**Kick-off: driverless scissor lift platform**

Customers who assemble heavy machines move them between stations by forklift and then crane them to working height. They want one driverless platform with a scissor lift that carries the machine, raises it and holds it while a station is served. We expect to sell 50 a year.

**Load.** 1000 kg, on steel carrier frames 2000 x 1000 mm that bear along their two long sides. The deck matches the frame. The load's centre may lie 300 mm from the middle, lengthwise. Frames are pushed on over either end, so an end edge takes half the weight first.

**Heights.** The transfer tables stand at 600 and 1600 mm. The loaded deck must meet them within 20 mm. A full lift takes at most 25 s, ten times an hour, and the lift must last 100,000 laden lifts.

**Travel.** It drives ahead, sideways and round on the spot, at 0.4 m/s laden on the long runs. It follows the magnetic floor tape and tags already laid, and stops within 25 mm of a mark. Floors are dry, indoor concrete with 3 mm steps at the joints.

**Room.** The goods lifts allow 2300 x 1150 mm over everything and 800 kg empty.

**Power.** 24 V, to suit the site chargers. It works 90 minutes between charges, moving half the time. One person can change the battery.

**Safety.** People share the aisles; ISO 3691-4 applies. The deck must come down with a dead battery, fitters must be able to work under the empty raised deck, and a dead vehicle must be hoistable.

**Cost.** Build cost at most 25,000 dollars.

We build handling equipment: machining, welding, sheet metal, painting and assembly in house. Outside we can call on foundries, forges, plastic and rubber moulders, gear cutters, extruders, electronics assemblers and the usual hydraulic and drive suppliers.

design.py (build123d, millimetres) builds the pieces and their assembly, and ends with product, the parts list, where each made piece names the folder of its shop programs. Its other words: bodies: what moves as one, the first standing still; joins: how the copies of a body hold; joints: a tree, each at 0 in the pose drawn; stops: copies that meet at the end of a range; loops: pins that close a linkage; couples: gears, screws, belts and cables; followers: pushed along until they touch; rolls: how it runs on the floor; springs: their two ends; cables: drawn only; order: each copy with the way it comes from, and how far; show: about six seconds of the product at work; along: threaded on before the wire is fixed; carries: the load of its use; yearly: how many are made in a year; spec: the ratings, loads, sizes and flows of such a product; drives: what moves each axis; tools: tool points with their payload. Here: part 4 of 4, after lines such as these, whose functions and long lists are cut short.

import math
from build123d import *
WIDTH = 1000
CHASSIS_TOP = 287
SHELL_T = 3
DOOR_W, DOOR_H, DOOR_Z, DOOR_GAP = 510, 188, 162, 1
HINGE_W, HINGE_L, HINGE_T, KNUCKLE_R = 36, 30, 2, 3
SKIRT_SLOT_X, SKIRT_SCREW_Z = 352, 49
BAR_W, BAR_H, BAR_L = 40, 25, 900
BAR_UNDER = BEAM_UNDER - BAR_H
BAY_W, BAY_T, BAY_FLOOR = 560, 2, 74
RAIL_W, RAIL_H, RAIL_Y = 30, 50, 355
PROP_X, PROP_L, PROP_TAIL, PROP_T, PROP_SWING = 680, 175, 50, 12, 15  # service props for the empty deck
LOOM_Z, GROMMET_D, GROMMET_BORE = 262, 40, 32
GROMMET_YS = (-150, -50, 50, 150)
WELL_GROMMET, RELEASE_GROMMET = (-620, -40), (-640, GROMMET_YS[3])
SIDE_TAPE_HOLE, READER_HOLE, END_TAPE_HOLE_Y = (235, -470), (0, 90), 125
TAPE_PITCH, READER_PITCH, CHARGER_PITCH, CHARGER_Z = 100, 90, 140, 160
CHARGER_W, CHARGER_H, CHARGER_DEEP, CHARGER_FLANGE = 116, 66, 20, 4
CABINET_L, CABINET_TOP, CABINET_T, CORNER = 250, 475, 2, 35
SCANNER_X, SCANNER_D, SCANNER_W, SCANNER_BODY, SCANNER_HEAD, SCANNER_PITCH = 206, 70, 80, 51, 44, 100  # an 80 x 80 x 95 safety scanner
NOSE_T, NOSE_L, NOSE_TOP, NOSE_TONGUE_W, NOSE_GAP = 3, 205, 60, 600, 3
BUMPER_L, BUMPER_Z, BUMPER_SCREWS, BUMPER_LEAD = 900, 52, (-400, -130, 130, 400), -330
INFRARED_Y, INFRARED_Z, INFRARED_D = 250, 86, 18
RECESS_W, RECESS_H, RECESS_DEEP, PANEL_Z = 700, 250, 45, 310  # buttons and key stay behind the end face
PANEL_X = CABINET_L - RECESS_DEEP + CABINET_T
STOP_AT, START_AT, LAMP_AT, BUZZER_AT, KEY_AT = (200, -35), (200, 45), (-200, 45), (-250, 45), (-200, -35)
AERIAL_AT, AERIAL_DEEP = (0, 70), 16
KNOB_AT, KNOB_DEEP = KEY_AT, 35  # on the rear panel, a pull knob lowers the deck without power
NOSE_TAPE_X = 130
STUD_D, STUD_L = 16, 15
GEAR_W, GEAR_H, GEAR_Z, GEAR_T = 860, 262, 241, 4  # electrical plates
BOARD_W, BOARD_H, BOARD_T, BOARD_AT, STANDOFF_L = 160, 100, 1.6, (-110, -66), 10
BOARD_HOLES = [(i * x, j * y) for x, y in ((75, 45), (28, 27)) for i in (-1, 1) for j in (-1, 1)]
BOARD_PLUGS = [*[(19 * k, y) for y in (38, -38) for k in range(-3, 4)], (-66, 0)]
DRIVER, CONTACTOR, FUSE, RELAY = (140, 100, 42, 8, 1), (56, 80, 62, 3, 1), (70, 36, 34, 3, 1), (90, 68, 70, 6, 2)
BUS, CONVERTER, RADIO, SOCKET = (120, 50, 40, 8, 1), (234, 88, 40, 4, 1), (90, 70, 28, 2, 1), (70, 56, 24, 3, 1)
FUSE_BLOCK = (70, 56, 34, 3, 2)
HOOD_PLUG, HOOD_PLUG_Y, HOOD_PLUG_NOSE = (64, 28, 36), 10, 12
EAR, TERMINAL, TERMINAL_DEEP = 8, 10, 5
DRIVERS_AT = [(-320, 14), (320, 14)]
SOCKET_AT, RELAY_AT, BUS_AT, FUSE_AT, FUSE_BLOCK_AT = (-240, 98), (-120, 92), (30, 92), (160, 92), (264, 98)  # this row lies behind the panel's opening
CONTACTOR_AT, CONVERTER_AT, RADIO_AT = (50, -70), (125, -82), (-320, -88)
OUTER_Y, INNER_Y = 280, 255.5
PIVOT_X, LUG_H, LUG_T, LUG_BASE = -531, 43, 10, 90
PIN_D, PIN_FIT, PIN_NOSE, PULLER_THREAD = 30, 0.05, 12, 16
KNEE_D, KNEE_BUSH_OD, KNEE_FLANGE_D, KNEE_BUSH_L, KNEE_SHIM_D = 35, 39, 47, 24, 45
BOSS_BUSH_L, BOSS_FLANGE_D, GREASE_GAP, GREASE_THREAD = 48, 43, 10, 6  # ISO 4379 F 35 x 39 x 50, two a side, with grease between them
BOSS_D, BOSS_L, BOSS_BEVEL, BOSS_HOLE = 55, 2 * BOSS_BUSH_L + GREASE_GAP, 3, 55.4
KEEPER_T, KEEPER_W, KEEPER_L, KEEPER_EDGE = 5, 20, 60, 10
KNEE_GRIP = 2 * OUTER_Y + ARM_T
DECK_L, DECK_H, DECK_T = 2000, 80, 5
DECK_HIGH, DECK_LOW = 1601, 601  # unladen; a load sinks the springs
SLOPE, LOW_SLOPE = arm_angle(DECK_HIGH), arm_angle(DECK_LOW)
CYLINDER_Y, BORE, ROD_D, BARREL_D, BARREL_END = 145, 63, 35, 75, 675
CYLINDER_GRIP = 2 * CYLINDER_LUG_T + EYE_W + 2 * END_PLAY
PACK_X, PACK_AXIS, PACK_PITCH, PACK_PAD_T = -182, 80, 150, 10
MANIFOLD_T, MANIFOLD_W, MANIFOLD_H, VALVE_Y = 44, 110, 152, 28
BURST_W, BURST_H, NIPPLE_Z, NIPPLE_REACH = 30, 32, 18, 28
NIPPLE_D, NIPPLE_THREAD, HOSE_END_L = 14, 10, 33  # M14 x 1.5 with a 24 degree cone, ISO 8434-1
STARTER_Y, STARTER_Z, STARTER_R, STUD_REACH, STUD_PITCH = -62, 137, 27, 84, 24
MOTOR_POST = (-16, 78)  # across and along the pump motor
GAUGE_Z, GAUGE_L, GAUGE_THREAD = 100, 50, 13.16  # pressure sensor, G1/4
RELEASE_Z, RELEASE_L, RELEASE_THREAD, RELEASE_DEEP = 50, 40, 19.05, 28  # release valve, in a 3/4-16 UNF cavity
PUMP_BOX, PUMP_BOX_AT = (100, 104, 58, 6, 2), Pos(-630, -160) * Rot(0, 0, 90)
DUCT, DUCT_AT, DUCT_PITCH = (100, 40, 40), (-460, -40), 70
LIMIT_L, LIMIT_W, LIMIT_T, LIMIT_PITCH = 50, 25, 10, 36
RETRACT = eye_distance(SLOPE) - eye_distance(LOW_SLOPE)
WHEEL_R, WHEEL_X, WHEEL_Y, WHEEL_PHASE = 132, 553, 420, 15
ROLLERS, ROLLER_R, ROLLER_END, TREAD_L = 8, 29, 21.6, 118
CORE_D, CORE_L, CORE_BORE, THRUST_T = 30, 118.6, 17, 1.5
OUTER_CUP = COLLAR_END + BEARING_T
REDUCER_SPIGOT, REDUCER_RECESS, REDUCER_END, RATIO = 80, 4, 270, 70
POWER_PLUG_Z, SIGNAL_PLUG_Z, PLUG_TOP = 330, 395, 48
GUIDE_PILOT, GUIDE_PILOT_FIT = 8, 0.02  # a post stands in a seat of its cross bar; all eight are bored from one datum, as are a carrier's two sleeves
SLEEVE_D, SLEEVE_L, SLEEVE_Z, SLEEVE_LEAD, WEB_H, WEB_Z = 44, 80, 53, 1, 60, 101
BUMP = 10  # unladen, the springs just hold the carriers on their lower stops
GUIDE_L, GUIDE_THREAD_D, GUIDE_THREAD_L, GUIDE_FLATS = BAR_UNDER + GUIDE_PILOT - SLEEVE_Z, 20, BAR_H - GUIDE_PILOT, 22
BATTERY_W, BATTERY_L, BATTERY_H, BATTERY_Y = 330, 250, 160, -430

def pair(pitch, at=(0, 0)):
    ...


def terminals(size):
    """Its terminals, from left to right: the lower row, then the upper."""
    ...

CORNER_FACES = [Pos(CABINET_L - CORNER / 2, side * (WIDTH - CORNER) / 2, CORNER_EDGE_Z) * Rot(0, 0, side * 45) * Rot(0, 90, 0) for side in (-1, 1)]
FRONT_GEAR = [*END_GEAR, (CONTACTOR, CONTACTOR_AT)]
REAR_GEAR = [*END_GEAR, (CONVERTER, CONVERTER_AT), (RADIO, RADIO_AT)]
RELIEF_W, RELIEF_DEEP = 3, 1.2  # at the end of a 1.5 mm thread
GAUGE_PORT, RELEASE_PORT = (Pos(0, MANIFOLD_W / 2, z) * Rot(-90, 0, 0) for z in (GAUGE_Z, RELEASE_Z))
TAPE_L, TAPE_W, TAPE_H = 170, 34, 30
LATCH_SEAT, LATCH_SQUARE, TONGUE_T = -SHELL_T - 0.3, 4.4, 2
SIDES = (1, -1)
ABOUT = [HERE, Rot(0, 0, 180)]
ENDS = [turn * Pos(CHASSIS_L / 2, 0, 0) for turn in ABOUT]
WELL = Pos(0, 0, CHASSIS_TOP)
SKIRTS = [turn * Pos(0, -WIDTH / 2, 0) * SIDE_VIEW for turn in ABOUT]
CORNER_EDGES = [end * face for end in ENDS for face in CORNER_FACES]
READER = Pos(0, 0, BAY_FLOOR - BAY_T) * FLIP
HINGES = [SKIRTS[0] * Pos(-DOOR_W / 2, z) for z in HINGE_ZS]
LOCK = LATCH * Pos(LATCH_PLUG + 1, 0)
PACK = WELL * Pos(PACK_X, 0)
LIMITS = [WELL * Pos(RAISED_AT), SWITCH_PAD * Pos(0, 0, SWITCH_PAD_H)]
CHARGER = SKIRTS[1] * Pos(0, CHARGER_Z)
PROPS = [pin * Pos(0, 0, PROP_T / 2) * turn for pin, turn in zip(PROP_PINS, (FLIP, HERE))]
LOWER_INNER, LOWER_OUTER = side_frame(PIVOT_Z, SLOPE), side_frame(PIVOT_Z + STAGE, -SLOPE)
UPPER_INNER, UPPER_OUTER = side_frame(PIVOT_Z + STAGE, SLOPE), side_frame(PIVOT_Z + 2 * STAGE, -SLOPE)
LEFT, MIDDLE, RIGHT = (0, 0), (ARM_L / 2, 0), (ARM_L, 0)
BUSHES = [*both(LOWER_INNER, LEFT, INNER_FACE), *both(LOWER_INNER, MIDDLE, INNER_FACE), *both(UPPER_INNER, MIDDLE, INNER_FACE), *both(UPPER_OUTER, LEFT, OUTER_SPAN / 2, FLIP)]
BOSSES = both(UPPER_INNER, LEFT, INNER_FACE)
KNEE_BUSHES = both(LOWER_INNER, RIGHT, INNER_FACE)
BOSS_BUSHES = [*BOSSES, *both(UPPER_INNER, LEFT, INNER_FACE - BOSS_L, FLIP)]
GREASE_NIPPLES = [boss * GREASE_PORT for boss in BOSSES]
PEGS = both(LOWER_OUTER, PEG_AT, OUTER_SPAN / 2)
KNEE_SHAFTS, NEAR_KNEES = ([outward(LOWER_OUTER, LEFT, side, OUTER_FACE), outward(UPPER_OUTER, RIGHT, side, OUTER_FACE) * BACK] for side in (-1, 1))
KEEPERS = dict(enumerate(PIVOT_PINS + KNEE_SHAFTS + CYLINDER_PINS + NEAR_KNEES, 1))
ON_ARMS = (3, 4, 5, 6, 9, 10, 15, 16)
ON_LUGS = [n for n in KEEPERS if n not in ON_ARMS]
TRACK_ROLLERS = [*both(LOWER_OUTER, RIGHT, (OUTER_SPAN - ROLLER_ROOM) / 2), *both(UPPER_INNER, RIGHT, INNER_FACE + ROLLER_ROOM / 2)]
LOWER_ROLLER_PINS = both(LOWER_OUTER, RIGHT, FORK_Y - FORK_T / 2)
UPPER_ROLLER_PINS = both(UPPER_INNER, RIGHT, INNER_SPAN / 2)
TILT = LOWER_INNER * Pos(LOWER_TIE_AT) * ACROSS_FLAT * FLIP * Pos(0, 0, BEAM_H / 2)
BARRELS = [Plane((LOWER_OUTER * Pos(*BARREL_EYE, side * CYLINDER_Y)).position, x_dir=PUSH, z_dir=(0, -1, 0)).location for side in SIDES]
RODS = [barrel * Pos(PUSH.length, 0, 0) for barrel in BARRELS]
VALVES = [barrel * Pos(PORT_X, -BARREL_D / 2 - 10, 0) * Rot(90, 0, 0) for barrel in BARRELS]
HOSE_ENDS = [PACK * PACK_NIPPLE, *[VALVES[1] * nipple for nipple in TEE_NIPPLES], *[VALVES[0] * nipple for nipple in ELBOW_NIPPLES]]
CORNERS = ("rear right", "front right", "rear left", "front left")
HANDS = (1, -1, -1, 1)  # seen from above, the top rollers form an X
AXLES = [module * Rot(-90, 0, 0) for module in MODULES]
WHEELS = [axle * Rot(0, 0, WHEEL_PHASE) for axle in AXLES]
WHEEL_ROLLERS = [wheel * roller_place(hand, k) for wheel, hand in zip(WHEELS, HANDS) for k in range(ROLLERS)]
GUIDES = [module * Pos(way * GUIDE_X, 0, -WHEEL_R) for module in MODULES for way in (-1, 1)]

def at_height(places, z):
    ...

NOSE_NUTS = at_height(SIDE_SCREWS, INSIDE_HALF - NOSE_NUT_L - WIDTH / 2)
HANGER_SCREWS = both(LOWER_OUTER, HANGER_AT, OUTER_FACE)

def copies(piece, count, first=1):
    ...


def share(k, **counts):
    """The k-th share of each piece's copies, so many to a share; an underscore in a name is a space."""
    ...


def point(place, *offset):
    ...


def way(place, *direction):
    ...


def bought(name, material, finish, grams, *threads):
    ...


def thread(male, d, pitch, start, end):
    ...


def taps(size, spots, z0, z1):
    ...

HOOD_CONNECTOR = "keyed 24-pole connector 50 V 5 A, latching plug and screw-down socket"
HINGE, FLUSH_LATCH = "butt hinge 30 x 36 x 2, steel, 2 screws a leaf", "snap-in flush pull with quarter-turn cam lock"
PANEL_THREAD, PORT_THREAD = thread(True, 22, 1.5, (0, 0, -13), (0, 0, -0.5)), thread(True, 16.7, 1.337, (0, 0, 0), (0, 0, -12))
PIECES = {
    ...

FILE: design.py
    "Control fuse block": bought("blade fuse block 32 V 30 A with return bus and five 2 A fuses", "PA6 V0", "black plastic", 90),
    "Main contactor": bought("twin DC contactor 24 V 200 A with linked auxiliary contacts, coils 0.9 A together", "PA6 V0", "grey plastic", 520),
    "Safety relay": bought("configurable two-channel safety relay 24 V 6 W with inputs for stop buttons, edges, scanner and two encoders, "
                           "and with field-select, instant and delayed outputs", "PA6 V0", "yellow plastic", 380),
    "Control supply": bought("isolated DC converter 24 V to 24 V 200 W", "aluminium", "aluminium", 940),
    "Radio bridge": bought("Wi-Fi bridge 24 V 4 W, RS-485, with aerial socket", "aluminium", "dark grey paint", 200),
    "Aerial": bought("Wi-Fi stub aerial 2.4 and 5 GHz for a 22 mm hole, with coaxial lead", "ABS", "black plastic", 35, PANEL_THREAD),
    "Hood socket": bought(HOOD_CONNECTOR, "PA6 V0", "grey plastic", 90),
    "Hood plug": bought(HOOD_CONNECTOR, "PA6 V0", "grey plastic", 60),
    "Hinge fixed leaf": bought(HINGE, "steel", "dark grey paint", 12),
    "Hinge moving leaf": bought(HINGE, "steel", "dark grey paint", 9),
    "Latch housing": bought(FLUSH_LATCH, "PA6", "#2a2c30 plastic", 20),
    "Latch plug": bought(FLUSH_LATCH, "zinc", "chrome", 3, *taps(3, [(0, 0)], LATCH_SEAT - TONGUE_T + 0.1, LATCH_SEAT - TONGUE_T + 5.8)),
    "Latch tongue": bought("tongue for a cam lock, 21 mm reach", "steel", "zinc steel", 4),
}
PIECES["Guide post"]["threads"] = [thread(True, GUIDE_THREAD_D, 1.5, (0, 0, RELIEF_W), (0, 0, GUIDE_THREAD_L))]
PIECES["Cross bar"]["threads"] = [thread(False, GUIDE_THREAD_D, 1.5, (x, 0, GUIDE_PILOT), (x, 0, BAR_H)) for x, _ in pair(2 * WHEEL_Y)]


def keeper(n):
    return f"Arm keeper-{ON_ARMS.index(n) + 1}" if n in ON_ARMS else f"Keeper-{ON_LUGS.index(n) + 1}"


def locks(*numbers):
    """The keepers at these places, and their screws."""
    return [name for n in numbers for name in (keeper(n), *share(n - 1, Keeper_screw=2))]


def discs(k):
    """The inner and the outer disc of wheel k."""
    return copies("Right wheel disc" if HANDS[k] > 0 else "Left wheel disc", 2, 2 * HANDS[:k].count(HANDS[k]) + 1)


CYLINDER_SIDES = ("right", "left")
TRACKS = ("lower right", "lower left", "upper right", "upper left")
BODIES = {
    "chassis": ["Chassis shell-1"],
    "lower inner frame": [*copies("Lower inner arm", 2), "Cross tie-1", "Knee tube-1", *share(0, Pivot_bush=4, Pivot_shim=4, Knee_bush=2, Knee_shim=2), "Inclinometer-1", *copies("Inclinometer screw", 2)],
    "lower outer frame": [*copies("Lower outer arm", 2), "Lower lift beam-1", *copies("Barrel lug", 4), *copies("Roller fork", 2), *copies("Lower roller pin", 2), *copies("Hanger screw", 2),
                          *copies("Circlip", 2), *copies("Pin set screw", 2), *copies("Pivot pin", 2, 3), "Knee shaft-1", *copies("Cylinder pin", 2), *copies("Holddown peg", 2), *locks(3, 4, 9, 11, 12, 15)],
    "upper inner frame": [*copies("Upper inner arm", 2), *copies("Arm doubler", 2), "Upper lift beam-1", "Cross tie-2", *copies("Rod lug", 4), *copies("Knee boss", 2),
                          *share(0, Boss_bush=4, Grease_nipple=2), *copies("Knee shim", 2, 3), *share(2, Pivot_bush=2, Pivot_shim=2),
                          *share(0, Upper_roller_pin=2, Roller_washer=2, Roller_clip=2), *copies("Pin set screw", 2, 3), *copies("Cylinder pin", 2, 3), *locks(13, 14)],
    "upper outer frame": [*copies("Upper outer arm", 2), "Knee plate-1", *share(3, Pivot_bush=2, Pivot_shim=2), *copies("Pivot pin", 2, 5), "Knee shaft-2", *locks(5, 6, 10, 16)],
    "deck": ["Deck plate-1", *share(0, Deck_end=2, Long_rib=2, Cross_rib=3, Deck_pad=4, Roller_guard=2), *share(1, Roller_track=2, Pivot_lug=4),
             *copies("Pivot pin", 2, 7), *locks(7, 8)],
    "right barrel": ["Cylinder barrel-1", "Burst valve-1", "Hose end-4"],
    "left barrel": ["Cylinder barrel-2", "Burst valve tee-1", *copies("Hose end", 2, 2)],
    **{f"{side} rod": share(k, Cylinder_rod=1) for k, side in enumerate(CYLINDER_SIDES)},
    **{f"{track} track roller": share(k, Track_roller=1, Track_roller_bush=1) for k, track in enumerate(TRACKS)},
    **{f"{side} prop": share(k, Service_prop=1) for k, side in enumerate(CYLINDER_SIDES)},
    "door": ["Battery door-1", *copies("Hinge moving leaf", 2), *copies("Hinge screw", 4, 5), "Latch housing-1"],
    "latch": ["Latch plug-1", "Latch tongue-1", "Latch screw-1"],
}
Y_AXIS = [0, 1, 0]


def hinge(name, on_body, moves, at, axis, **more):
    return {"name": name, "type": "hinge", "on": on_body, "moves": moves, "at": at, "axis": axis, **more}


FOLD = round(SLOPE - LOW_SLOPE, 2)
JOINTS = [
    hinge("base pivot", "chassis", "lower inner frame", point(LOWER_INNER), Y_AXIS, range=[0, FOLD]),
    hinge("lower centre", "lower inner frame", "lower outer frame", point(LOWER_INNER, *MIDDLE), Y_AXIS, range=[-2 * FOLD, 0]),
    hinge("left knee", "lower outer frame", "upper inner frame", point(UPPER_INNER), Y_AXIS, range=[0, 2 * FOLD]),
    hinge("right knee", "lower inner frame", "upper outer frame", point(LOWER_INNER, *RIGHT), Y_AXIS, range=[-2 * FOLD, 0]),
    hinge("deck pivot", "upper outer frame", "deck", point(UPPER_OUTER), Y_AXIS, range=[0, FOLD]),
    *[hinge(f"{side} barrel eye", "lower outer frame", f"{side} barrel", point(barrel), Y_AXIS) for side, barrel in zip(CYLINDER_SIDES, BARRELS)],
    {"name": "lift", "type": "slide", "on": "right barrel", "moves": "right rod", "at": point(RODS[0]), "axis": way(RODS[0], 1, 0, 0), "range": [-round(RETRACT, 2), 0]},
    {"name": "second lift", "type": "slide", "on": "left barrel", "moves": "left rod", "at": point(RODS[1]), "axis": way(RODS[1], 1, 0, 0), "range": [-round(RETRACT, 2), 0]},
    *[hinge(f"{track} track roller", "lower outer frame" if k < 2 else "upper inner frame", f"{track} track roller", point(TRACK_ROLLERS[k]), Y_AXIS) for k, track in enumerate(TRACKS)],
    *[hinge(f"{side} prop", "chassis", f"{side} prop", point(PROPS[k]), way(PROPS[k], 0, 0, 1), range=[0, PROP_SWING], holds_by=share(k, Prop_washer=1, Service_prop=1))
      for k, side in enumerate(CYLINDER_SIDES)],
    hinge("latch", "door", "latch", point(LOCK), Y_AXIS, range=[0, 90], holds_by=["Latch plug-1", "Latch housing-1"]),
    hinge("door", "chassis", "door", point(HINGES[0], 0, 0, KNUCKLE_R), [0, 0, -1], range=[0, 180], after={"latch": 90}, holds_by="hand"),
]
LOOPS = [
    {"between": ["upper outer frame", "upper inner frame"], "at": point(UPPER_INNER, *MIDDLE, INNER_Y), "axis": Y_AXIS},
    {"between": ["deck", "upper right track roller"], "type": "slot", "along": [1, 0, 0], "at": point(TRACK_ROLLERS[2]), "axis": Y_AXIS},
    *[{"between": [f"{side} rod", "upper inner frame"], "at": point(rod), "axis": Y_AXIS} for side, rod in zip(CYLINDER_SIDES, RODS)],
]
STOPS = [{"joint": "lift", "at": -round(RETRACT, 2), "between": ["Deck pad-1", "Side post cap-1"]},
         {"joint": "door", "at": 0, "between": ["Battery door-1", "Battery bay-1"]},
         *[{"joint": f"{side} prop", "at": at, "between": share(k, Service_prop=1, Well_rail=1)} for k, side in enumerate(CYLINDER_SIDES) for at in (0, PROP_SWING)]]
# With 1000 kg each cylinder must give 47 kN lowered (151 bar, 158 with friction) and 22 kN raised. It gives 53 kN at the relief valve's 170 bar.
# From pressure and height the controller works out the load, and neither lifts nor drives with more than 1100 kg.
DRIVES = [{"joint": joint, "by": share(k, Cylinder_barrel=1, Cylinder_rod=1), "rated": 53000, "peak": 53000, "speed": 12, "brake": True}
          for k, joint in enumerate(("lift", "second lift"))]
COUPLES, SPRINGS = [], []


def joined(how, first, second):
    """Joins in pairs; the shorter list is shared out evenly."""
    first, second = ([names] if isinstance(names, str) else names for names in (first, second))
    count = max(len(first), len(second))
    return [[first[k * len(first) // count], second[k * len(second) // count], how] for k in range(count)]


def welds(first, *others):
    return [join for other in others for join in joined("weld", first, other)]


# Welds are MIG fillets, stitched on thin sheet; the cabinets have TIG seams, ground flush.
# The upper lift beam has an 8 mm throat all round, the doublers 5 mm along both ledges; the holddowns are welded from below.
# Guide posts, stop bolts, set screws and the screws of keepers, props, wheels, housings, reducers, motors, pack and latch are set with threadlocker.
JOINS = [
    *welds("Chassis shell-1", copies("Long beam", 2), copies("Bulkhead", 2), "Battery bay-1", "Pack pad-1", copies("Well rail", 2), "Post bearer-1",
           copies("Roller track", 2), copies("Pivot lug", 4), "Switch pad-1"),
    *welds(copies("Well rail", 2), copies("Holddown", 2)),
    *[join for beam in copies("Long beam", 2) for join in welds(beam, copies("Cross bar", 4), copies("Bulkhead", 2))],
    *welds("Battery bay-1", copies("Battery guide", 2)),
    *welds(copies("Bulkhead", 2), copies("Nose floor", 2), copies("Plate stud", 8)),
    *welds(copies("Side post", 2), copies("Well rail", 2), copies("Side post cap", 2)),
    *welds("Post bearer-1", "Bulkhead-1", copies("End post", 2)),
    *welds(copies("End post", 2), copies("End post cap", 2)),
    *welds(["Front wrap-1", "Rear wrap-1"], *[copies(piece, 2) for piece in ("Cabinet top", "Slot roof", "Slot sill", "Panel recess")]),
    *welds(copies("Slot back", 2), copies("Slot roof", 2), copies("Slot sill", 2)),
    *welds(copies("Lower inner arm", 2), "Cross tie-1", "Knee tube-1"),
    *welds("Lower lift beam-1", copies("Lower outer arm", 2), copies("Barrel lug", 4), copies("Roller fork", 2)),
    *welds(copies("Upper inner arm", 2), copies("Arm doubler", 2), "Cross tie-2"),
    *welds(copies("Knee boss", 2), copies("Upper inner arm", 2), copies("Arm doubler", 2)),
    *welds("Upper lift beam-1", copies("Arm doubler", 2), copies("Rod lug", 4)),
    *welds(copies("Upper outer arm", 2), "Knee plate-1"),
    *welds("Deck plate-1", copies("Deck end", 2), copies("Long rib", 2), copies("Cross rib", 3), copies("Deck pad", 4), copies("Roller track", 2, 3), copies("Pivot lug", 4, 5)),
    *welds(copies("Deck pad", 4), [*copies("Long rib", 2), "Cross rib-3", "Cross rib-3"]),
    *welds(copies("Long rib", 2)[::-1], copies("Roller guard", 2)),
    *welds(copies("Carrier web", 8), copies("Carrier plate", 4), copies("Guide sleeve", 8)),
    *joined("press", copies("Pivot bush", 8), 2 * copies("Lower inner arm", 2) + copies("Upper inner arm", 2) + copies("Upper outer arm", 2)),
    *joined("press", copies("Knee bush", 2), copies("Lower inner arm", 2)),
    *joined("press", copies("Boss bush", 4), 2 * copies("Knee boss", 2)),
    *joined("press", copies("Holddown peg", 2), copies("Lower outer arm", 2)),
    *joined("press", copies("Disc dowel", 8), copies("Wheel hub", 4)),
    *joined("press", copies("Track roller bush", 4), copies("Track roller", 4)),
    *joined("press", copies("Guide bush", 16), copies("Guide sleeve", 8)),
    *joined("press", copies("Bearing cup", 8), copies("Bearing housing", 4)),
    *joined("press", copies("Bearing cone", 8), copies("Wheel axle", 4)),
    *joined("press", copies("Shaft seal", 4), copies("Bearing housing", 4)),
    *joined("press", copies("Needle cup", 8 * ROLLERS), copies("Roller core", 4 * ROLLERS)),
    *joined("press", copies("Well clinch nut", 6) + copies("Skirt clinch nut", 2), "Chassis shell-1"),
    *joined("press", copies("Bay clinch nut", 2), "Battery bay-1"),
    *joined("press", copies("Nose clinch nut", 4), copies("Nose floor", 2)),
    *joined("press", copies("Corner clinch nut", 12), ["Front wrap-1", "Rear wrap-1"]),
    *joined("press", copies("Sill clinch nut", 4), copies("Slot sill", 2)),
    *joined("press", copies("Recess clinch nut", 12), copies("Panel recess", 2)),
    *joined("overmould", copies("Roller tread", 4 * ROLLERS), copies("Roller core", 4 * ROLLERS)),
    *joined("snap", copies("Circlip", 2), copies("Lower roller pin", 2)),
    *joined("snap", copies("Roller clip", 2), copies("Upper roller pin", 2)),
    *joined("snap", copies("Bulkhead grommet", 8), copies("Bulkhead", 2)),
    *joined("snap", copies("Nose grommet", 2), copies("Nose floor", 2)),
    *joined("snap", copies("Bay grommet", 3), "Battery bay-1"),
    *joined("snap", copies("Well grommet", 2), "Chassis shell-1"),
    ["Latch housing-1", "Battery door-1", "snap"],
]

for k, corner in enumerate(CORNERS):
    carrier, wheel, rotor = f"{corner} carrier", f"{corner} wheel", f"{corner} rotor"
    BODIES[carrier] = share(k, Carrier_plate=1, Carrier_web=2, Guide_sleeve=2, Guide_bush=4, Bearing_housing=1, Housing_screw=6, Bearing_cup=2, Shaft_seal=1,
                            Reducer_case=1, Reducer_screw=4, Motor_stator=1, Motor_brake=1, Motor_encoder=1, Motor_screw=4)
    BODIES[wheel] = discs(k) + share(k, Wheel_axle=1, Bearing_cone=2, Bearing_nut=1, Wheel_key=1, Reducer_key=1, Reducer_output=1, Wheel_hub=1, Disc_dowel=2, Disc_screw=16,
                                     Wheel_cap=1, Cap_screw=5, Roller_sleeve=ROLLERS, Roller_axle=ROLLERS, Axle_nut=2 * ROLLERS, Thrust_washer=2 * ROLLERS, Needle_cage=2 * ROLLERS)
    BODIES[rotor] = share(k, Reducer_input=1, Motor_rotor=1, Motor_key=1)
    JOINTS += [
        {"name": f"{corner} suspension", "type": "slide", "on": "chassis", "moves": carrier, "at": point(GUIDES[2 * k], 0, 0, SLEEVE_Z), "axis": [0, 0, 1], "range": [0, BUMP], "holds_by": "load"},
        hinge(wheel, carrier, wheel, point(AXLES[k], 0, 0, OUTER_CUP), Y_AXIS),
        hinge(rotor, carrier, rotor, point(AXLES[k], 0, 0, REDUCER_END), Y_AXIS),
    ]
    for j in range(ROLLERS):
        roller, place = f"{corner} roller {j + 1}", WHEEL_ROLLERS[k * ROLLERS + j]
        BODIES[roller] = share(k * ROLLERS + j, Roller_tread=1, Roller_core=1, Needle_cup=2)
        JOINTS.append(hinge(roller, wheel, roller, point(place), way(place, 0, 0, 1)))
    STOPS += [{"joint": f"{corner} suspension", "at": 0, "between": [f"Guide sleeve-{2 * k + 1}", f"Stop washer-{2 * k + 1}"]},
              {"joint": f"{corner} suspension", "at": BUMP, "between": [f"Carrier plate-{k + 1}", f"Buffer-{2 * k + 1}"]}]
    SPRINGS += [{"copy": f"Suspension spring-{n + 1}", "from": [carrier, point(GUIDES[n], 0, 0, SLEEVE_Z + SLEEVE_L)], "to": ["chassis", point(GUIDES[n], 0, 0, BAR_UNDER)]} for n in (2 * k, 2 * k + 1)]
    COUPLES.append({"follows": rotor, "drive": wheel, "ratio": RATIO, "between": share(k, Reducer_input=1, Reducer_output=1), "unit": True})
    # 1.27 N m x 70 x 0.9 rated, twice that at the driver's peak; 217 degrees a second is 30 m/min.
    DRIVES.append({"joint": wheel, "by": share(k, Motor_stator=1, Motor_rotor=1), "rated": 80, "peak": 160, "speed": 217, "brake": True})

ABOVE, BELOW, NEAR, FAR = [0, 0, 1], [0, 0, -1], [0, -1, 0], [0, 1, 0]


def step(names, direction=None, travel=40):
    return {"put": [names] if isinstance(names, str) else names, **({"from": direction, "travel": travel} if direction else {})}


def moved(names, *path):
    return {"put": [names] if isinstance(names, str) else names, "path": list(path)}


def each(names, places, travel=40, sense=1):
    """One step a copy, along the z of its place."""
    return [step(name, way(place, 0, 0, sense), travel) for name, place in zip(names, places)]


def group(name, steps, direction=None, travel=40):
    return [{"group": name, "steps": steps}, step(f"@{name}", direction, travel)]


def kept(n, clear=()):
    """A keeper slides into its slot and is screwed down; clear is the way to it from outside."""
    place = KEEPERS[n]
    slide = (KNEE_D if place in KNEE_SHAFTS + NEAR_KNEES else PIN_D) / 2 - KEEPER_EDGE + 1
    return [moved(keeper(n), way(place, slide, 0, 0), way(place, 0, 0, 30), *clear), moved(share(n - 1, Keeper_screw=2), way(place, 0, 0, 30), *clear)]


def pinned(*numbers, clear=()):
    """Pins go in, each followed by its keeper."""
    pins = copies("Pivot pin", 8) + copies("Knee shaft", 2) + copies("Cylinder pin", 4)
    steps = []
    for n in numbers:
        length = KNEE_GRIP + PIN_NOSE if "Knee" in pins[n - 1] else CYLINDER_GRIP
        steps += [moved(pins[n - 1], way(KEEPERS[n], 0, 0, length + 10), *clear), *kept(n, clear)]
    return steps


def wheel_steps(k):
    """The outer disc floats on its spigot and dowel until the rollers are in; its screws and the axles' nuts are tightened last."""
    inboard, outboard = way(AXLES[k], 0, 0, 1), way(AXLES[k], 0, 0, -1)
    steps, nuts = [step(share(k, Wheel_hub=1)), step(share(2 * k, Disc_dowel=1), inboard, 30), step(share(2 * k + 1, Disc_dowel=1), outboard, 30),
                   step(discs(k)[0], inboard, 70), step(share(2 * k, Disc_screw=8), inboard), step(discs(k)[1], outboard, 70)], []
    for n in range(k * ROLLERS, (k + 1) * ROLLERS):
        along, back = way(WHEEL_ROLLERS[n], 0, 0, 1), way(WHEEL_ROLLERS[n], 0, 0, -1)
        roller = [step(share(n, Roller_core=1)), step(share(n, Roller_tread=1), along, CORE_L + 5),
                  step(share(2 * n, Needle_cup=1, Needle_cage=1), along, 25), step(share(2 * n + 1, Needle_cup=1, Needle_cage=1), back, 25),
                  step(share(n, Roller_sleeve=1), along, CORE_L + 10), step(share(2 * n, Thrust_washer=1), along, 5), step(share(2 * n + 1, Thrust_washer=1), back, 5)]
        steps += [*group(f"roller {n + 1}", roller, way(WHEEL_ROLLERS[n], 1, 0, 0), 70), step(share(n, Roller_axle=1), along, 180)]
        nuts += [step(share(2 * n, Axle_nut=1), along, 30), step(share(2 * n + 1, Axle_nut=1), back, 30)]
    return [*steps, step(share(2 * k + 1, Disc_screw=8), outboard), *nuts]


def module_steps(k):
    inboard, outboard = way(AXLES[k], 0, 0, 1), way(AXLES[k], 0, 0, -1)
    carrier = [step(share(k, Carrier_plate=1)), step(share(k, Carrier_web=2), outboard), step(share(k, Guide_sleeve=2), outboard),
               step(copies("Guide bush", 4, 4 * k + 1)[::2], BELOW), step(copies("Guide bush", 4, 4 * k + 1)[1::2], ABOVE)]
    axle = [step(share(k, Wheel_axle=1)), step(share(2 * k, Bearing_cone=1), inboard, 115), step(share(k, Wheel_key=1, Reducer_key=1), way(WHEELS[k], 1, 0, 0))]
    reducer = share(k, Reducer_case=1, Reducer_output=1, Reducer_input=1)
    motor = [step(share(k, Motor_stator=1, Motor_rotor=1, Motor_brake=1, Motor_encoder=1)), step(share(k, Motor_key=1), way(AXLES[k], 1, 0, 0))]
    return [step(share(k, Bearing_housing=1)), step(share(2 * k, Bearing_cup=1), outboard), step(share(2 * k + 1, Bearing_cup=1), inboard, 45),
            *group(f"axle {k + 1}", axle, outboard, 130), step(share(2 * k + 1, Bearing_cone=1), inboard, 75), step(share(k, Bearing_nut=1), inboard, 60),
            step(share(k, Shaft_seal=1), outboard, 155), *group(f"carrier {k + 1}", carrier, outboard, 160), step(share(k, Housing_screw=6), outboard),
            step(reducer, inboard, 45), step(share(k, Reducer_screw=4), inboard, 30),
            *group(f"motor {k + 1}", motor, inboard), step(share(k, Motor_screw=4), inboard, 20), *group(f"wheel {k + 1}", wheel_steps(k), outboard, 140),
            step(share(k, Wheel_cap=1), outboard), step(share(k, Cap_screw=5), outboard)]


def nose_steps(k):
    out, floor = way(ENDS[k], 1, 0, 0), [step(share(k, Nose_floor=1)), *each(share(k, Nose_clinch_nut=2), NOSE_NUTS[2 * k:], 10, -1)]
    return [step(share(k, Bulkhead=1), out), *group(f"nose {k + 1}", floor, out), step(share(k, Plate_stud=4), out)]


def cabinet_steps(k):
    out, back = way(ENDS[k], 1, 0, 0), way(ENDS[k], -1, 0, 0)
    steps = [step(("Front wrap-1", "Rear wrap-1")[k]), *[step(share(n, Corner_clinch_nut=3), way(CORNER_EDGES[n], 0, 0, -1), 10) for n in (2 * k, 2 * k + 1)],
             *group(f"recess {k + 1}", [step(share(k, Panel_recess=1)), step(share(k, Recess_clinch_nut=6), back, 10)], back),
             *group(f"sill {k + 1}", [step(share(k, Slot_sill=1)), step(share(k, Sill_clinch_nut=2), ABOVE, 10)], back, 250),
             step(share(k, Slot_roof=1), back, 250), step(share(k, Slot_back=1), back, 250), step(share(k, Cabinet_top=1), ABOVE, 110),
             step(share(k, Laser_scanner=1), BELOW, 140), step(share(k, Scanner_screw=2), BELOW, 15)]
    for n in (2 * k, 2 * k + 1):
        steps += [step(share(n, Corner_edge=1), way(CORNER_EDGES[n], 0, 0, 1)), moved(share(n, Edge_screw=2), way(CORNER_EDGES[n], 0, 0, -15), way(ENDS[k], -100, 0, 0), [0, 0, -100], way(ENDS[k], -150, 0, 0)),
                  step(share(n, Corner_screw=3), way(CORNER_EDGES[n], 0, 0, 1))]
    return [*steps, step(share(k, Bumper=1), out), step(share(k + 2, Edge_screw=4), back, 15), step(share(k, Infrared_sensor=2), out), step(share(k, Infrared_sensor_nut=2), back, 35)]


def panel_steps(k):
    out, back = way(ENDS[k], 1, 0, 0), way(ENDS[k], -1, 0, 0)
    screen = [step("Touch screen-1", back), step(copies("Screen screw", 2), out), step("Key switch-1", out, 55), step("Panel nut-7", back, 55)]
    aerial = [step(["Aerial-1", "Release knob-1"], out, 55), step(copies("Panel nut", 2, 8), back, 55)]
    return [step(("Front panel-1", "Rear panel-1")[k]), step(share(k, Stop_button_body=1, Stop_button_head=1), out), step(share(k, Stop_button_nut=1), back),
            step(share(k, Stop_button_contacts=1), back), step(share(k, Start_button=1, Status_lamp=1, Buzzer=1), out, 55), step(share(k, Panel_nut=3), back, 55), *(screen, aerial)[k]]


def end_steps(k):
    out = way(ENDS[k], 1, 0, 0)
    gear = (["Main contactor-1"], ["Control supply-1", "Radio bridge-1"])[k]
    plate = [step(("Front gear plate-1", "Rear gear plate-1")[k]), step(share(k, Servo_driver=2, Distribution_block=1, Fuse_holder=1, Control_fuse_block=1, Safety_relay=1, Hood_socket=1) + gear, out),
             step(copies("Gear screw", 2 * len((FRONT_GEAR, REAR_GEAR)[k]), 2 * len(FRONT_GEAR) * k + 1), out)]
    board = [step(share(k, Standoff=len(BOARD_HOLES)), out), step(share(k, Controller_board=1), out), step(share(k, Board_screw=len(BOARD_HOLES)), out)]
    return [step(share(k, Bulkhead_grommet=4), out), step(share(k, Tape_sensor=1), BELOW), step(share(k, Sensor_screw=2, Nose_grommet=1), ABOVE),
            *group(f"gear plate {k + 1}", plate + board, out, 220), step(share(k, Gear_plate_screw=4), out),
            *group(f"cabinet {k + 1}", cabinet_steps(k), out, 260), step(share(k, Cabinet_top_screw=2), out, 15), step(share(k, Hood_plug=1), out, 220),
            *[step(f"Cabinet side screw-{2 * k + n + 1}", way(ENDS[k], 0, -side, 0)) for n, side in enumerate(SIDES)],
            *group(f"panel {k + 1}", panel_steps(k), out, 80), step(share(k, Panel_screw=6), out)]


def roller_steps(k):
    place, pin = (LOWER_ROLLER_PINS + UPPER_ROLLER_PINS)[k], (copies("Lower roller pin", 2) + copies("Upper roller pin", 2))[k]
    radial, outboard = way(place, 1, 0, 0), way(place, 0, 0, 1)
    roller = [step(share(k, Track_roller=1)), step(share(k, Track_roller_bush=1), NEAR)]
    clip = [step(share(k, Circlip=1), outboard, 15)] if k < 2 else [step(share(k - 2, Roller_washer=1), outboard, 15), step(share(k - 2, Roller_clip=1), radial, 30)]
    return [*group(f"track roller {k + 1}", roller, radial, 80), step(pin, way(place, 0, 0, -1), 70), *clip, step(share(k, Pin_set_screw=1), radial, 20)]


def bushed(kind, first, count):
    """Bushes are pressed in, and their shims stuck to the flanges with grease."""
    places = {"Pivot": BUSHES, "Knee": KNEE_BUSHES}[kind][first - 1:]
    return each(copies(f"{kind} bush", count, first), places, 30) + each(copies(f"{kind} shim", count, first), places, 10)


ORDER = [
    step("Chassis shell-1"), step(copies("Well clinch nut", 6), BELOW, 280), moved(copies("Skirt clinch nut", 2), [0, -20, 0], [0, 0, -160]),
    step(copies("Long beam", 2), BELOW, 280), step("Pack pad-1", BELOW, 280), step(copies("Cross bar", 4), BELOW, 240),
    *group("bay", [step("Battery bay-1"), step(copies("Bay clinch nut", 2), ABOVE, 180), step(copies("Battery guide", 2), ABOVE, 180)], BELOW, 240),
    *nose_steps(0), *nose_steps(1),
    step(share(0, Roller_track=2, Post_bearer=1), ABOVE, 200), step(copies("End post", 2), ABOVE), step(copies("Pivot lug", 4), ABOVE), step("Switch pad-1", ABOVE, 200),
    *[s for k in (0, 1) for s in group(f"rail {k + 1}", [step(share(k, Well_rail=1)), step(share(k, Holddown=1), (FAR, NEAR)[k])], ABOVE, 200)], step(copies("Side post", 2), ABOVE),
    step(share(0, Side_post_cap=2, End_post_cap=2), ABOVE),
    step(share(0, Guide_post=8, Buffer=8), BELOW, 230), step(copies("Suspension spring", 8), BELOW, 210),
    *[s for k in range(4) for s in group(f"module {k + 1}", module_steps(k), BELOW, 260)],
    step(copies("Stop washer", 8), BELOW), step(copies("Stop bolt", 8), BELOW, 60),
    step(["Pack manifold-1", "Pack motor-1", "Pack tank-1", "Pack starter-1"], ABOVE, 100), step(copies("Pack screw", 2), ABOVE), step(["Pressure sensor-1", "Release valve-1"], FAR),
    step(["Pump controller-1", "Pump controller cap-1"], ABOVE, 100), step(copies("Well grommet", 2), ABOVE), step(["Cable duct-1", "Limit switch-2"], ABOVE),

    moved("Limit switch-1", [0, 20, 0], [0, 0, 60]), step(share(0, Well_screw=4, Limit_switch_screw=4), ABOVE, 60),
    step(copies("Service prop", 2), ABOVE), step(copies("Prop washer", 2), ABOVE), step(copies("Prop screw", 2), ABOVE),
    {"group": "lower outer frame", "steps": [
        step("Lower lift beam-1"), step(copies("Barrel lug", 4), way(LOWER_OUTER, -1, 0, 0)), step(copies("Roller fork", 2), way(LOWER_OUTER, 1, 0, 0)),
        step("Lower outer arm-1", NEAR), step("Lower outer arm-2", FAR), *each(copies("Holddown peg", 2), PEGS, 30),
        *roller_steps(0), *roller_steps(1)]},
    moved("@lower outer frame", [-30, 0, 0], [0, 0, 400]),  # the pegs slide in under the holddowns
    *group("lower inner frame", [
        step("Lower inner arm-1"), step(["Cross tie-1", "Knee tube-1"], FAR), step("Lower inner arm-2", FAR), *bushed("Pivot", 1, 4), *bushed("Knee", 1, 2),
        step("Inclinometer-1", way(TILT, 0, 0, 1)), step(copies("Inclinometer screw", 2), way(TILT, 0, 0, 1))], ABOVE, 750),
    *pinned(1, 2, 3, 4), *each(copies("Hanger screw", 2), HANGER_SCREWS, 20),
    *[step(share(k, Cylinder_barrel=1, Cylinder_rod=1), ABOVE, 700) for k in (0, 1)], *each(["Burst valve-1", "Burst valve tee-1"], VALVES, 20),
    *pinned(11, 12, clear=[[0, 0, 700]]), *each(copies("Hose end", 4), HOSE_ENDS, 15),
    *group("upper outer frame", [step("Upper outer arm-1"), step("Knee plate-1", FAR), step("Upper outer arm-2", FAR), *bushed("Pivot", 7, 2)], ABOVE, 300),
    *pinned(10), *kept(16),
    {"group": "upper inner frame", "steps": [
        step("Upper lift beam-1"), step(copies("Rod lug", 4), way(UPPER_INNER, 1, 1, 0)), step("Arm doubler-1", NEAR), step("Arm doubler-2", FAR),
        step("Upper inner arm-1", NEAR), step("Cross tie-2", FAR), step("Upper inner arm-2", FAR), *each(copies("Knee boss", 2), BOSSES, BOSS_L + 10),
        *each(copies("Boss bush", 4), BOSS_BUSHES, BOSS_BUSH_L + 10), *each(copies("Knee shim", 2, 3), BOSSES, 10), *each(copies("Grease nipple", 2), GREASE_NIPPLES, 20),
        *bushed("Pivot", 5, 2), *roller_steps(2), *roller_steps(3)]},
    moved("@upper inner frame", [0, 0, 300], [100, 0, 0], [0, 0, 450]),
    *pinned(9), *kept(15), *pinned(5, 6, 13, 14),
    {"group": "deck", "steps": [
        step("Deck plate-1"), step(share(1, Roller_track=2, Pivot_lug=4), BELOW, 90), step(copies("Deck pad", 4), BELOW, 90), step(copies("Long rib", 2), BELOW, 90),
        step(copies("Cross rib", 3), BELOW, 90), step(copies("Deck end", 2), BELOW, 90), step(copies("Roller guard", 2), BELOW, 90)]},
    moved("@deck", [100, 0, 0], [0, 0, 150]),
    *pinned(7, 8, clear=[[0, 0, -100], [-600, 0, 0]]),
    step(copies("Bay grommet", 3), BELOW), step(copies("Tape sensor", 2, 3), BELOW, 60), step("Tag reader-1", BELOW, 60), step(copies("Reader screw", 2), BELOW),
    step("Charging contacts-1", FAR),
    step(copies("Sensor screw", 2, 5), NEAR), step(copies("Sensor screw", 4, 7), FAR),
    *end_steps(0), *end_steps(1),
    step("Battery-1", NEAR, 340), step(copies("Battery screw", 2), NEAR, 100),
    {"group": "door", "steps": [
        step("Battery door-1"), step(["Latch housing-1", "Latch plug-1"], NEAR), step("Latch tongue-1", FAR), step("Latch screw-1", FAR),
        *[step(share(k, Hinge_fixed_leaf=1, Hinge_moving_leaf=1), NEAR) for k in (0, 1)], step(copies("Hinge screw", 4, 5), NEAR)]},
    {**moved("@door", [-20, 0, 0], [0, -60, 0]), "turn": {"at": point(SKIRTS[0], DOOR_W / 2, DOOR_Z, -SHELL_T), "axis": [0, 0, 1], "angle": 10}},
    step(copies("Hinge screw", 4), NEAR),
]


# Cables and hoses. In a cabinet, points are given from its bulkhead: outward, across

BEND, HOSE_BEND, BOWDEN_BEND = 3.5, 4.6, 10  # radius, in diameters
POWER, TWIN, MULTI, BUS_LEAD, SIGNAL, HOSE = 9, 8, 6, 5, 4, 13  # diameters: 25 mm2; 2 x 4 mm2, or a motor's 3 x 2.5 with brake pair; multicore; bus; signal; DN6 compact, 50 least radius
LOOM, BOWDEN = 7, 5  # 16 cores; the release cable's sheath
RED, DARK, ORANGE, PALE = "red rubber", "black rubber", "orange rubber", "grey rubber"
SLOTS = [point(slot)[:2] for slot in PolarLocations(10, 5, -90)]  # five leads share a grommet
PLATE_X = STUD_L + GEAR_T


def station(body, at, heading):
    return [body, [round(v, 2) for v in Vector(at)], [round(v, 4) for v in Vector(heading).normalized()]]


def cable(d, finish, *corners, body="chassis", start=(), end=(), bend=BEND):
    """A lead through these corners, each of them rounded; start and end are stations on other bodies, reached by a free loop."""
    points = [Vector(corner) for corner in corners]
    radius, through = d * bend, [station(body, points[0], points[1] - points[0])]
    for before, corner, after in zip(points, points[1:], points[2:]):
        come, go = (corner - before).normalized(), (after - corner).normalized()
        half = math.radians(come.get_angle(go)) / 2
        if half > 0.01:
            reach, rise = radius * math.tan(half), radius * (1 / math.cos(half) - 1)
            middle = [station(body, corner + (go - come).normalized() * rise, come + go)] if half > 0.4 else []
            through += [station(body, corner - come * reach, come), *middle, station(body, corner + go * reach, go)]
    return {"d": d, "finish": finish, "through": [*start, *through, station(body, points[-1], points[-1] - points[-2]), *end]}


def ports(size, at):
    return [(PLATE_X + size[2] - TERMINAL_DEEP, at[0] + u, GEAR_Z + at[1] + v) for u, v in terminals(size)]


def gate(y, slot):
    """A place in the grommet at y, on the chassis side of the bulkhead."""
    return -55, y + SLOTS[slot][0], LOOM_Z + SLOTS[slot][1]


def behind(at, deep):
    return PANEL_X - deep, at[0], PANEL_Z + at[1]


def inside(k, *points):
    return [point(ENDS[k], *p) for p in points]


def bridge(k, start, reach, end):
    """In cabinet k: from start along X to that reach, across, and along X to end."""
    return inside(k, start, (reach, *start[1:]), (reach, *end[1:]), end)


def trunk(d, finish, front, y, slot, rear, reach):
    """From the front cabinet straight through the chassis to the rear one."""
    return cable(d, finish, *bridge(0, front, reach, gate(y, slot)), *bridge(1, gate(-y, -slot), reach, rear))


def into_well(start, reach, slot, height):
    """From the rear cabinet up through the floor of the well."""
    way_in = gate(GROMMET_YS[2], slot)
    x, y = WELL_GROMMET[0] - SLOTS[slot][1], WELL_GROMMET[1] - SLOTS[slot][0]
    return [*bridge(1, start, reach, way_in), (x, y, way_in[2]), (x, y, height)]


def from_bay(k, corner, y, slot, reach, end):
    """From a corner in the battery bay up to the looms and into cabinet k."""
    way_in = gate(y, slot)
    up = [point(ABOUT[k], corner[0], way_in[1], z) for z in (corner[2], way_in[2])]
    return [*up, *bridge(k, way_in, reach, end)]


BLOCK, SAFETY, COIL = ports(BUS, BUS_AT), ports(RELAY, RELAY_AT), ports(CONTACTOR, CONTACTOR_AT)
FUSES, SUPPLY, WIRELESS, HOOD = ports(FUSE, FUSE_AT), ports(CONVERTER, CONVERTER_AT), ports(RADIO, RADIO_AT), ports(SOCKET, SOCKET_AT)
WAYS = ports(FUSE_BLOCK, FUSE_BLOCK_AT)
PLUGS = [(PLATE_X + STANDOFF_L + BOARD_T, BOARD_AT[0] + u, GEAR_Z + BOARD_AT[1] + v) for u, v in BOARD_PLUGS]
HOOD_LEADS = [(PLATE_X + SOCKET[2] + HOOD_PLUG[2], SOCKET_AT[0] + 10 * (n - 2.5), GEAR_Z + SOCKET_AT[1] + HOOD_PLUG_Y) for n in range(6)]
PUMP = [point(WELL * PUMP_BOX_AT, *at, PUMP_BOX[2] - TERMINAL_DEEP) for at in terminals(PUMP_BOX)]
BATTERY_PLUG = [(BATTERY_W / 2 + 11, BATTERY_Y + 68, BAY_FLOOR + z) for z in (108, 90, 72)]
NEAR_GATE, NEAR_MIDDLE, FAR_MIDDLE, FAR_GATE = GROMMET_YS


def end_cables(k):
    """What both ends have alike. All that is fixed to the hood ends in one plug."""
    leads = []
    for n, (y, at) in enumerate(zip((NEAR_GATE, FAR_GATE), DRIVERS_AT)):
        wheel, driver = ((1, 3), (2, 0))[k][n], ports(DRIVER, at)
        power, encoder = ([station(f"{CORNERS[wheel]} carrier", point(AXLES[wheel], 0, -PLUG_TOP, z), ABOVE)] for z in (POWER_PLUG_Z, SIGNAL_PLUG_Z))
        leads += [cable(TWIN, ORANGE, *bridge(k, gate(y, 0), 96, driver[3]), start=power),
                  cable(MULTI, "green rubber", *bridge(k, gate(y, 1 - 2 * n), 105, driver[4]), start=encoder),
                  cable(TWIN, DARK, *bridge(k, BLOCK[7 * n], 114, driver[7 - 7 * n])),
                  cable(BUS_LEAD, "purple rubber", *bridge(k, PLUGS[6 * n], 122, driver[1 + 5 * n])),
                  cable(SIGNAL, "yellow rubber", *bridge(k, SAFETY[5 * n], 128, driver[2 + 3 * n])),
                  cable(SIGNAL, "green rubber", *bridge(k, SAFETY[1 + 3 * n], (114, 142)[n], driver[5 + 2 * n])),
                  cable(SIGNAL, RED, *bridge(k, WAYS[2 * n], (120, 76)[n], driver[6 - 4 * n]))]
        side, edge, inlet = 2 * n - 1, point(CORNER_FACES[n]), HOOD_LEADS[5 * n]
        leads += [cable(SIGNAL, "yellow rubber", *inside(k, edge, (133, edge[1] - side * (edge[0] - 133), edge[2]), (133, *inlet[1:]), inlet)),
                  cable(SIGNAL, PALE, *bridge(k, (CABINET_L - 30, side * INFRARED_Y, INFRARED_Z), 140, HOOD_LEADS[2 + 2 * n])),
                  cable(SIGNAL, PALE, *bridge(k, HOOD[n], 86 + 5 * n, PLUGS[7 + 6 * n]))]
    tape_y, tape_z, (bay_x, bay_y) = END_TAPE_HOLE_Y, NOSE_TOP - NOSE_T - TAPE_H / 2, SIDE_TAPE_HOLE
    side_tape = [point(ABOUT[k], *p) for p in ((TAPE_L / 2, bay_y, SKIRT_SCREW_Z), (bay_x, bay_y, SKIRT_SCREW_Z), (bay_x, bay_y, 110))]
    bumper = inside(k, (CABINET_L, BUMPER_LEAD, BUMPER_Z), (CABINET_L - 23, BUMPER_LEAD, BUMPER_Z))
    return [*leads,
            cable(SIGNAL, "yellow rubber", *bumper, *bridge(k, (CABINET_L - 23, BUMPER_LEAD, 84), 155, HOOD_LEADS[1])),
            cable(MULTI, "yellow rubber", *bridge(k, (SCANNER_X - SCANNER_W / 2, 0, INFRARED_Z), 144, HOOD_LEADS[3])),
            cable(LOOM, "yellow rubber", *bridge(k, HOOD[2], 110, SAFETY[6])),
            cable(SIGNAL, "yellow rubber", *bridge(k, behind(STOP_AT, 47), 145, SAFETY[10])),
            cable(SIGNAL, RED, *bridge(k, WAYS[1], 132, PLUGS[4])),
            cable(SIGNAL, RED, *bridge(k, WAYS[3], 104, SAFETY[11])),
            cable(BUS_LEAD, PALE, *bridge(k, SAFETY[2], 105, PLUGS[2])),
            cable(SIGNAL, PALE, *bridge(k, SAFETY[7], 124, PLUGS[14])),
            cable(SIGNAL, PALE, *bridge(k, behind(START_AT, 45), 138, PLUGS[5])),
            cable(SIGNAL, PALE, *bridge(k, behind(LAMP_AT, 42), 150, PLUGS[1])),
            cable(SIGNAL, PALE, *bridge(k, behind(BUZZER_AT, 42), 128, PLUGS[8])),
            cable(BUS_LEAD, "purple rubber", *inside(k, (NOSE_TAPE_X, TAPE_L / 2, tape_z), (NOSE_TAPE_X, tape_y, tape_z), (NOSE_TAPE_X, tape_y, 90), (NOSE_TAPE_X, *PLUGS[12][1:]), PLUGS[12])),
            cable(BUS_LEAD, "purple rubber", *side_tape, *from_bay(k, (bay_x, bay_y, 110), NEAR_GATE, 2, 80, PLUGS[9]))]


def from_pump(n, height, y, z):
    """From a terminal of the pump controller down into the duct and through it."""
    x, length = DUCT_AT[0], DUCT[0]
    return [PUMP[n], (*PUMP[n][:2], height), (x - length + 12, y, height), (x - length + 12, y, z)]


def to_limit(n, height, y):
    """From a terminal of the pump controller down to the foot of the near rail."""
    return [PUMP[n], (*PUMP[n][:2], height), (PUMP[n][0], y, height), (PUMP[n][0], y, CHASSIS_TOP + 3)]


def well_cables():
    (duct_x, duct_y), floor, upper, low = DUCT_AT, CHASSIS_TOP + 13, CHASSIS_TOP + 27, CHASSIS_TOP + 3
    duct_end, face, rail = duct_x + DUCT[0] / 2, -MANIFOLD_T / 2, RAIL_W / 2 - RAIL_Y
    stud, motor_end = point(PACK, face - STUD_REACH, STARTER_Y, STARTER_Z - STUD_PITCH / 2), point(PACK, face - 145, -25, PACK_AXIS)
    link = [point(PACK, face - MOTOR_POST[1], y, STARTER_Z + STUD_PITCH / 2) for y in (STARTER_Y + 4, MOTOR_POST[0] - 4)]
    coil, valve = point(PACK, face - 35, STARTER_Y - STARTER_R, STARTER_Z), point(PACK * Pos(0, VALVE_Y, MANIFOLD_H + 20) * Rot(0, 0, 135), 18, 0)
    gauge, (raised, lowered) = point(PACK * GAUGE_PORT, 0, 0, GAUGE_L), (point(place, -LIMIT_L / 2, 0, LIMIT_T / 2) for place in LIMITS)
    pump_end, tee_in, tee_out, elbow_in = at_height(HOSE_ENDS, HOSE_END_L)
    feeds = [into_well(start, reach, slot, height) for start, reach, slot, height in (
        (FUSES[2], 125, 0, 376), (BLOCK[1], 135, 1, 386), (ports(DRIVER, DRIVERS_AT[1])[1], 80, 2, 366))]
    return [
        *[cable(d, finish, *feed, (*PUMP[n][:2], feed[-1][2]), PUMP[n]) for n, (d, finish, feed) in enumerate(zip((POWER, POWER, BUS_LEAD), (RED, DARK, DARK), feeds))],
        cable(POWER, RED, *from_pump(3, 396, duct_y - 11, floor), (duct_end + 42, duct_y - 11, floor), (stud[0] - 55, stud[1] - 8, stud[2]), stud),
        cable(POWER, RED, *link),
        cable(POWER, DARK, *from_pump(4, 376, duct_y, floor), (motor_end[0] - 32, duct_y, floor), (motor_end[0] - 32, *motor_end[1:]), motor_end),
        cable(SIGNAL, DARK, *from_pump(5, 364, duct_y - 12, upper), (duct_end + 10, duct_y - 12, upper), (duct_end + 50, coil[1] - 20, upper),
              (coil[0], coil[1] - 20, upper), (coil[0], coil[1] - 20, coil[2]), coil),
        cable(BUS_LEAD, DARK, *from_pump(10, 404, duct_y + 8, upper), (duct_end + 20, duct_y + 8, upper), (duct_end + 20, valve[1] + 25, upper),
              (valve[0] - 25, valve[1] + 25, upper), (valve[0] - 25, valve[1] + 25, valve[2]), valve),
        cable(SIGNAL, DARK, *from_pump(11, 356, duct_y + 14, floor), (duct_end + 15, duct_y + 14, floor), (duct_end + 15, gauge[1] + 20, floor),
              (gauge[0] - 40, gauge[1] + 20, floor), (gauge[0] - 40, gauge[1] + 20, gauge[2]), (gauge[0], gauge[1] + 20, gauge[2]), gauge),
        cable(BUS_LEAD, DARK, PUMP[9], (*PUMP[9][:2], 380), (PUMP[9][0] + 15, 0, 380), (PIVOT_X - 25, 0, 380),
              end=[station("lower inner frame", point(TILT, 0, -20, 9), way(TILT, 0, 1, 0))]),
        cable(SIGNAL, DARK, *to_limit(7, 368, rail + 7), (raised[0] - 65, rail + 7, low), (raised[0] - 30, *raised[1:]), raised),
        cable(SIGNAL, DARK, *to_limit(6, 360, rail + 14), (lowered[0] - 50, rail + 14, low), (lowered[0], rail + 14, lowered[2]), lowered),
        # The hose leaves its elbow level and loops round to the barrel; with the deck down it lies as a flat U between the cylinders
        cable(HOSE, DARK, point(BARRELS[1], 450, -28, 48), point(BARRELS[1], 330, -28, 48), point(tee_in, 0, 0, 30), point(tee_in),
              body="left barrel", start=[station("chassis", point(pump_end), way(pump_end, 0, 0, 1))], bend=HOSE_BEND),
        {"d": HOSE, "finish": DARK, "through": [station("right barrel", point(elbow_in), FAR), station("right barrel", point(VALVES[0], 15, -CYLINDER_Y, NIPPLE_Z), FAR),
                                                 station("left barrel", point(tee_out), FAR)]},
    ]


def release_cable():
    """From the release valve along the floor of the well, slanting through its grommet, and through the rear bulkhead to the knob."""
    valve, (x, y), above = point(PACK * RELEASE_PORT, 0, 0, RELEASE_L), RELEASE_GROMMET, CHASSIS_TOP + 18
    run, knob = 1 / math.tan(math.radians(30)), behind(KNOB_AT, KNOB_DEEP)
    return cable(BOWDEN, DARK, valve, (valve[0], y, valve[2]), (valve[0] - 200, y, above), (x + (above - CHASSIS_TOP + SHELL_T / 2) * run, y, above),
                 (x - (CHASSIS_TOP - SHELL_T / 2 - LOOM_Z) * run, y, LOOM_Z), *inside(1, (44, -y, LOOM_Z), (140, *knob[1:]), knob), bend=BOWDEN_BEND)


# Drive rail: battery, 24 V, 200 A, through the 150 A fuse and the main contactor to the front block, and by the feed pair to the rear block.
#   Each block feeds two servo drivers (25 A rated, 42 A peak); a driver reaches motor and brake by the orange lead, and its encoder by the green one.
#   The rear block feeds the pump controller through the pump fuse (95 A at 170 bar). Its red lead runs through the pack's starter and a link to the motor,
#   its black lead back; it has outputs for the starter's coil and the lowering valve, and reads the pressure sensor and both limit switches.
#   The controller never lifts and drives at once, and only creeps while the deck is raised.
# Charge rail: contacts in the far skirt, 29 V, 20 A, to the battery's one-way charge port, so they are dead off the charger. Their lead has slack to come out with them.
# Control rail: 10 A tap of the main fuse, key switch, isolated converter, 24 V, 8 A, to a control fuse block at each end; 5 A are drawn at most.
#   Its 2 A ways (thin red leads) feed the controller board (0.6 A), the safety relay with its scanner (0.5 A), each driver's logic and brake output (0.45 A,
#   or 0.6 A with the pump controller's logic) and, at the front, the contactor's coils through the relay's contacts (0.9 A).
#   Each board feeds and reads its start button, lamp, buzzer, infrared and tape sensors (grey and purple leads), and reaches its two drivers by CAN.
#   The front one has screen and tag reader on RS-485, the rear one the radio with its aerial; the trunk joins both buses, and each board terminates them.
#   Pump controller and inclinometer hang in a chain on a rear driver's second CAN port.
#   The brake outputs stay alive with the contactor open: the screen frees the brakes for towing while a start button is held.
# Stop circuit (yellow): each end's stop button and, through the hood plug, its scanner, bumper and corner edges go to its safety relay; the relays are linked on two channels.
#   They hold the contactor's coil and the drivers' safe torque off: a button or an edge cuts drives and pump, sets the brakes and shuts the lowering valve.
#   Each relay works out speed and direction from its two drivers' encoder echoes (thin green leads), and switches its scanner's fields by them: toward that end,
#   1.5 m of warning and 0.6 m of protection; at a creep of 0.1 m/s, 0.25 m; none at rest, backing away, or under 0.05 m/s while the board asks to dock.
#   A warning goes to the board, which slows to a creep. A protective stop ramps the drives down in 1 s before it takes their torque off, and leaves the contactor in.
#   The scanners watch the ends only, so it runs sideways and spins at a creep, with lamp and buzzer on.
CABLES = [
    cable(POWER, RED, BATTERY_PLUG[0], *from_bay(0, BATTERY_PLUG[0], NEAR_MIDDLE, 0, 125, FUSES[2])),
    cable(POWER, DARK, BATTERY_PLUG[1], *from_bay(0, BATTERY_PLUG[1], NEAR_MIDDLE, 1, 90, BLOCK[3])),
    cable(TWIN, DARK, BATTERY_PLUG[2], (BATTERY_PLUG[2][0], 400, BATTERY_PLUG[2][2]), (90, 400, CHARGER_Z), (90, 280, CHARGER_Z), (0, 280, CHARGER_Z), point(CHARGER, 0, 0, -CHARGER_DEEP)),
    cable(POWER, RED, *bridge(0, FUSES[0], 110, COIL[2])),
    cable(POWER, RED, *bridge(0, COIL[0], 135, BLOCK[4])),
    trunk(POWER, RED, BLOCK[2], FAR_MIDDLE, 0, BLOCK[4], 100),
    trunk(POWER, DARK, BLOCK[1], FAR_MIDDLE, 1, BLOCK[3], 90),
    cable(POWER, RED, *bridge(1, BLOCK[6], 95, FUSES[0])),
    cable(SIGNAL, RED, *bridge(0, FUSES[1], 147, behind((KEY_AT[0] + 5, KEY_AT[1]), 45))),
    trunk(SIGNAL, RED, behind((KEY_AT[0] - 5, KEY_AT[1]), 45), FAR_MIDDLE, 4, SUPPLY[3], 143),
    cable(SIGNAL, DARK, *bridge(1, SUPPLY[2], 105, BLOCK[5])),
    cable(BUS_LEAD, RED, *bridge(1, SUPPLY[0], 74, WAYS[4])),
    trunk(BUS_LEAD, RED, WAYS[4], FAR_GATE, 2, SUPPLY[1], 110),
    cable(SIGNAL, RED, *bridge(0, WAYS[5], 148, SAFETY[8])),
    trunk(MULTI, "purple rubber", PLUGS[3], FAR_MIDDLE, 2, PLUGS[3], 98),
    trunk(BUS_LEAD, "yellow rubber", SAFETY[9], FAR_MIDDLE, 3, SAFETY[9], 110),
    cable(SIGNAL, "yellow rubber", *bridge(0, SAFETY[3], 150, COIL[1])),
    cable(BUS_LEAD, PALE, *bridge(0, behind((0, 0), CABINET_T + 30), 154, PLUGS[11])),
    cable(BUS_LEAD, PALE, point(READER, 0, -40, 10), (*READER_HOLE, BAY_FLOOR - BAY_T - 10), (*READER_HOLE, 200), *from_bay(0, (*READER_HOLE, 200), NEAR_MIDDLE, 2, 70, PLUGS[10])),
    cable(BUS_LEAD, PALE, *bridge(1, WIRELESS[1], 80, PLUGS[10])),
    cable(SIGNAL, DARK, *bridge(1, WIRELESS[0], 151, behind(AERIAL_AT, AERIAL_DEEP))),
    *end_cables(0), *end_cables(1), *well_cables(), release_cable(),
]
product = {
    "name": "Scissor lift AGV",
    "yearly": 50,
    "pieces": PIECES,
    "bodies": BODIES,
    "joins": JOINS,
    "joints": JOINTS,
    "loops": LOOPS,
    "followers": [{"joint": "base pivot", "between": ["Track roller-1", "Roller track-1"], "toward": 1}],  # weight keeps the rollers on their tracks; a load at the rear edge lifts the pegs against the holddowns
    "stops": STOPS,
    "couples": COUPLES,
    "springs": SPRINGS,
    "drives": DRIVES,
    "tools": [{"on": "Deck plate-1", "at": [0, 0, DECK_HIGH], "payload_kg": 1000}],
    "rolls": {"along": [1, 0, 0], "wheels": [[f"{corner} wheel", *share(k, Roller_tread=ROLLERS)] for k, corner in enumerate(CORNERS)]},
    "carries": [{"on": ["Deck plate-1"], "newtons": 9810}],
    "cables": CABLES,
    "order": ORDER,
    "show": [
        {"move": {"lift": -round(RETRACT, 2)}, "seconds": 2},
        {"move": {"roll": 800}, "seconds": 2},
        {"move": {"lift": 0}, "seconds": 2},
    ],
    "spec": {"size": [DECK_L, WIDTH, DECK_HIGH], "grams": 715000, "volts": 24},  # the length is that of deck and body; the bumpers stand out from it
}
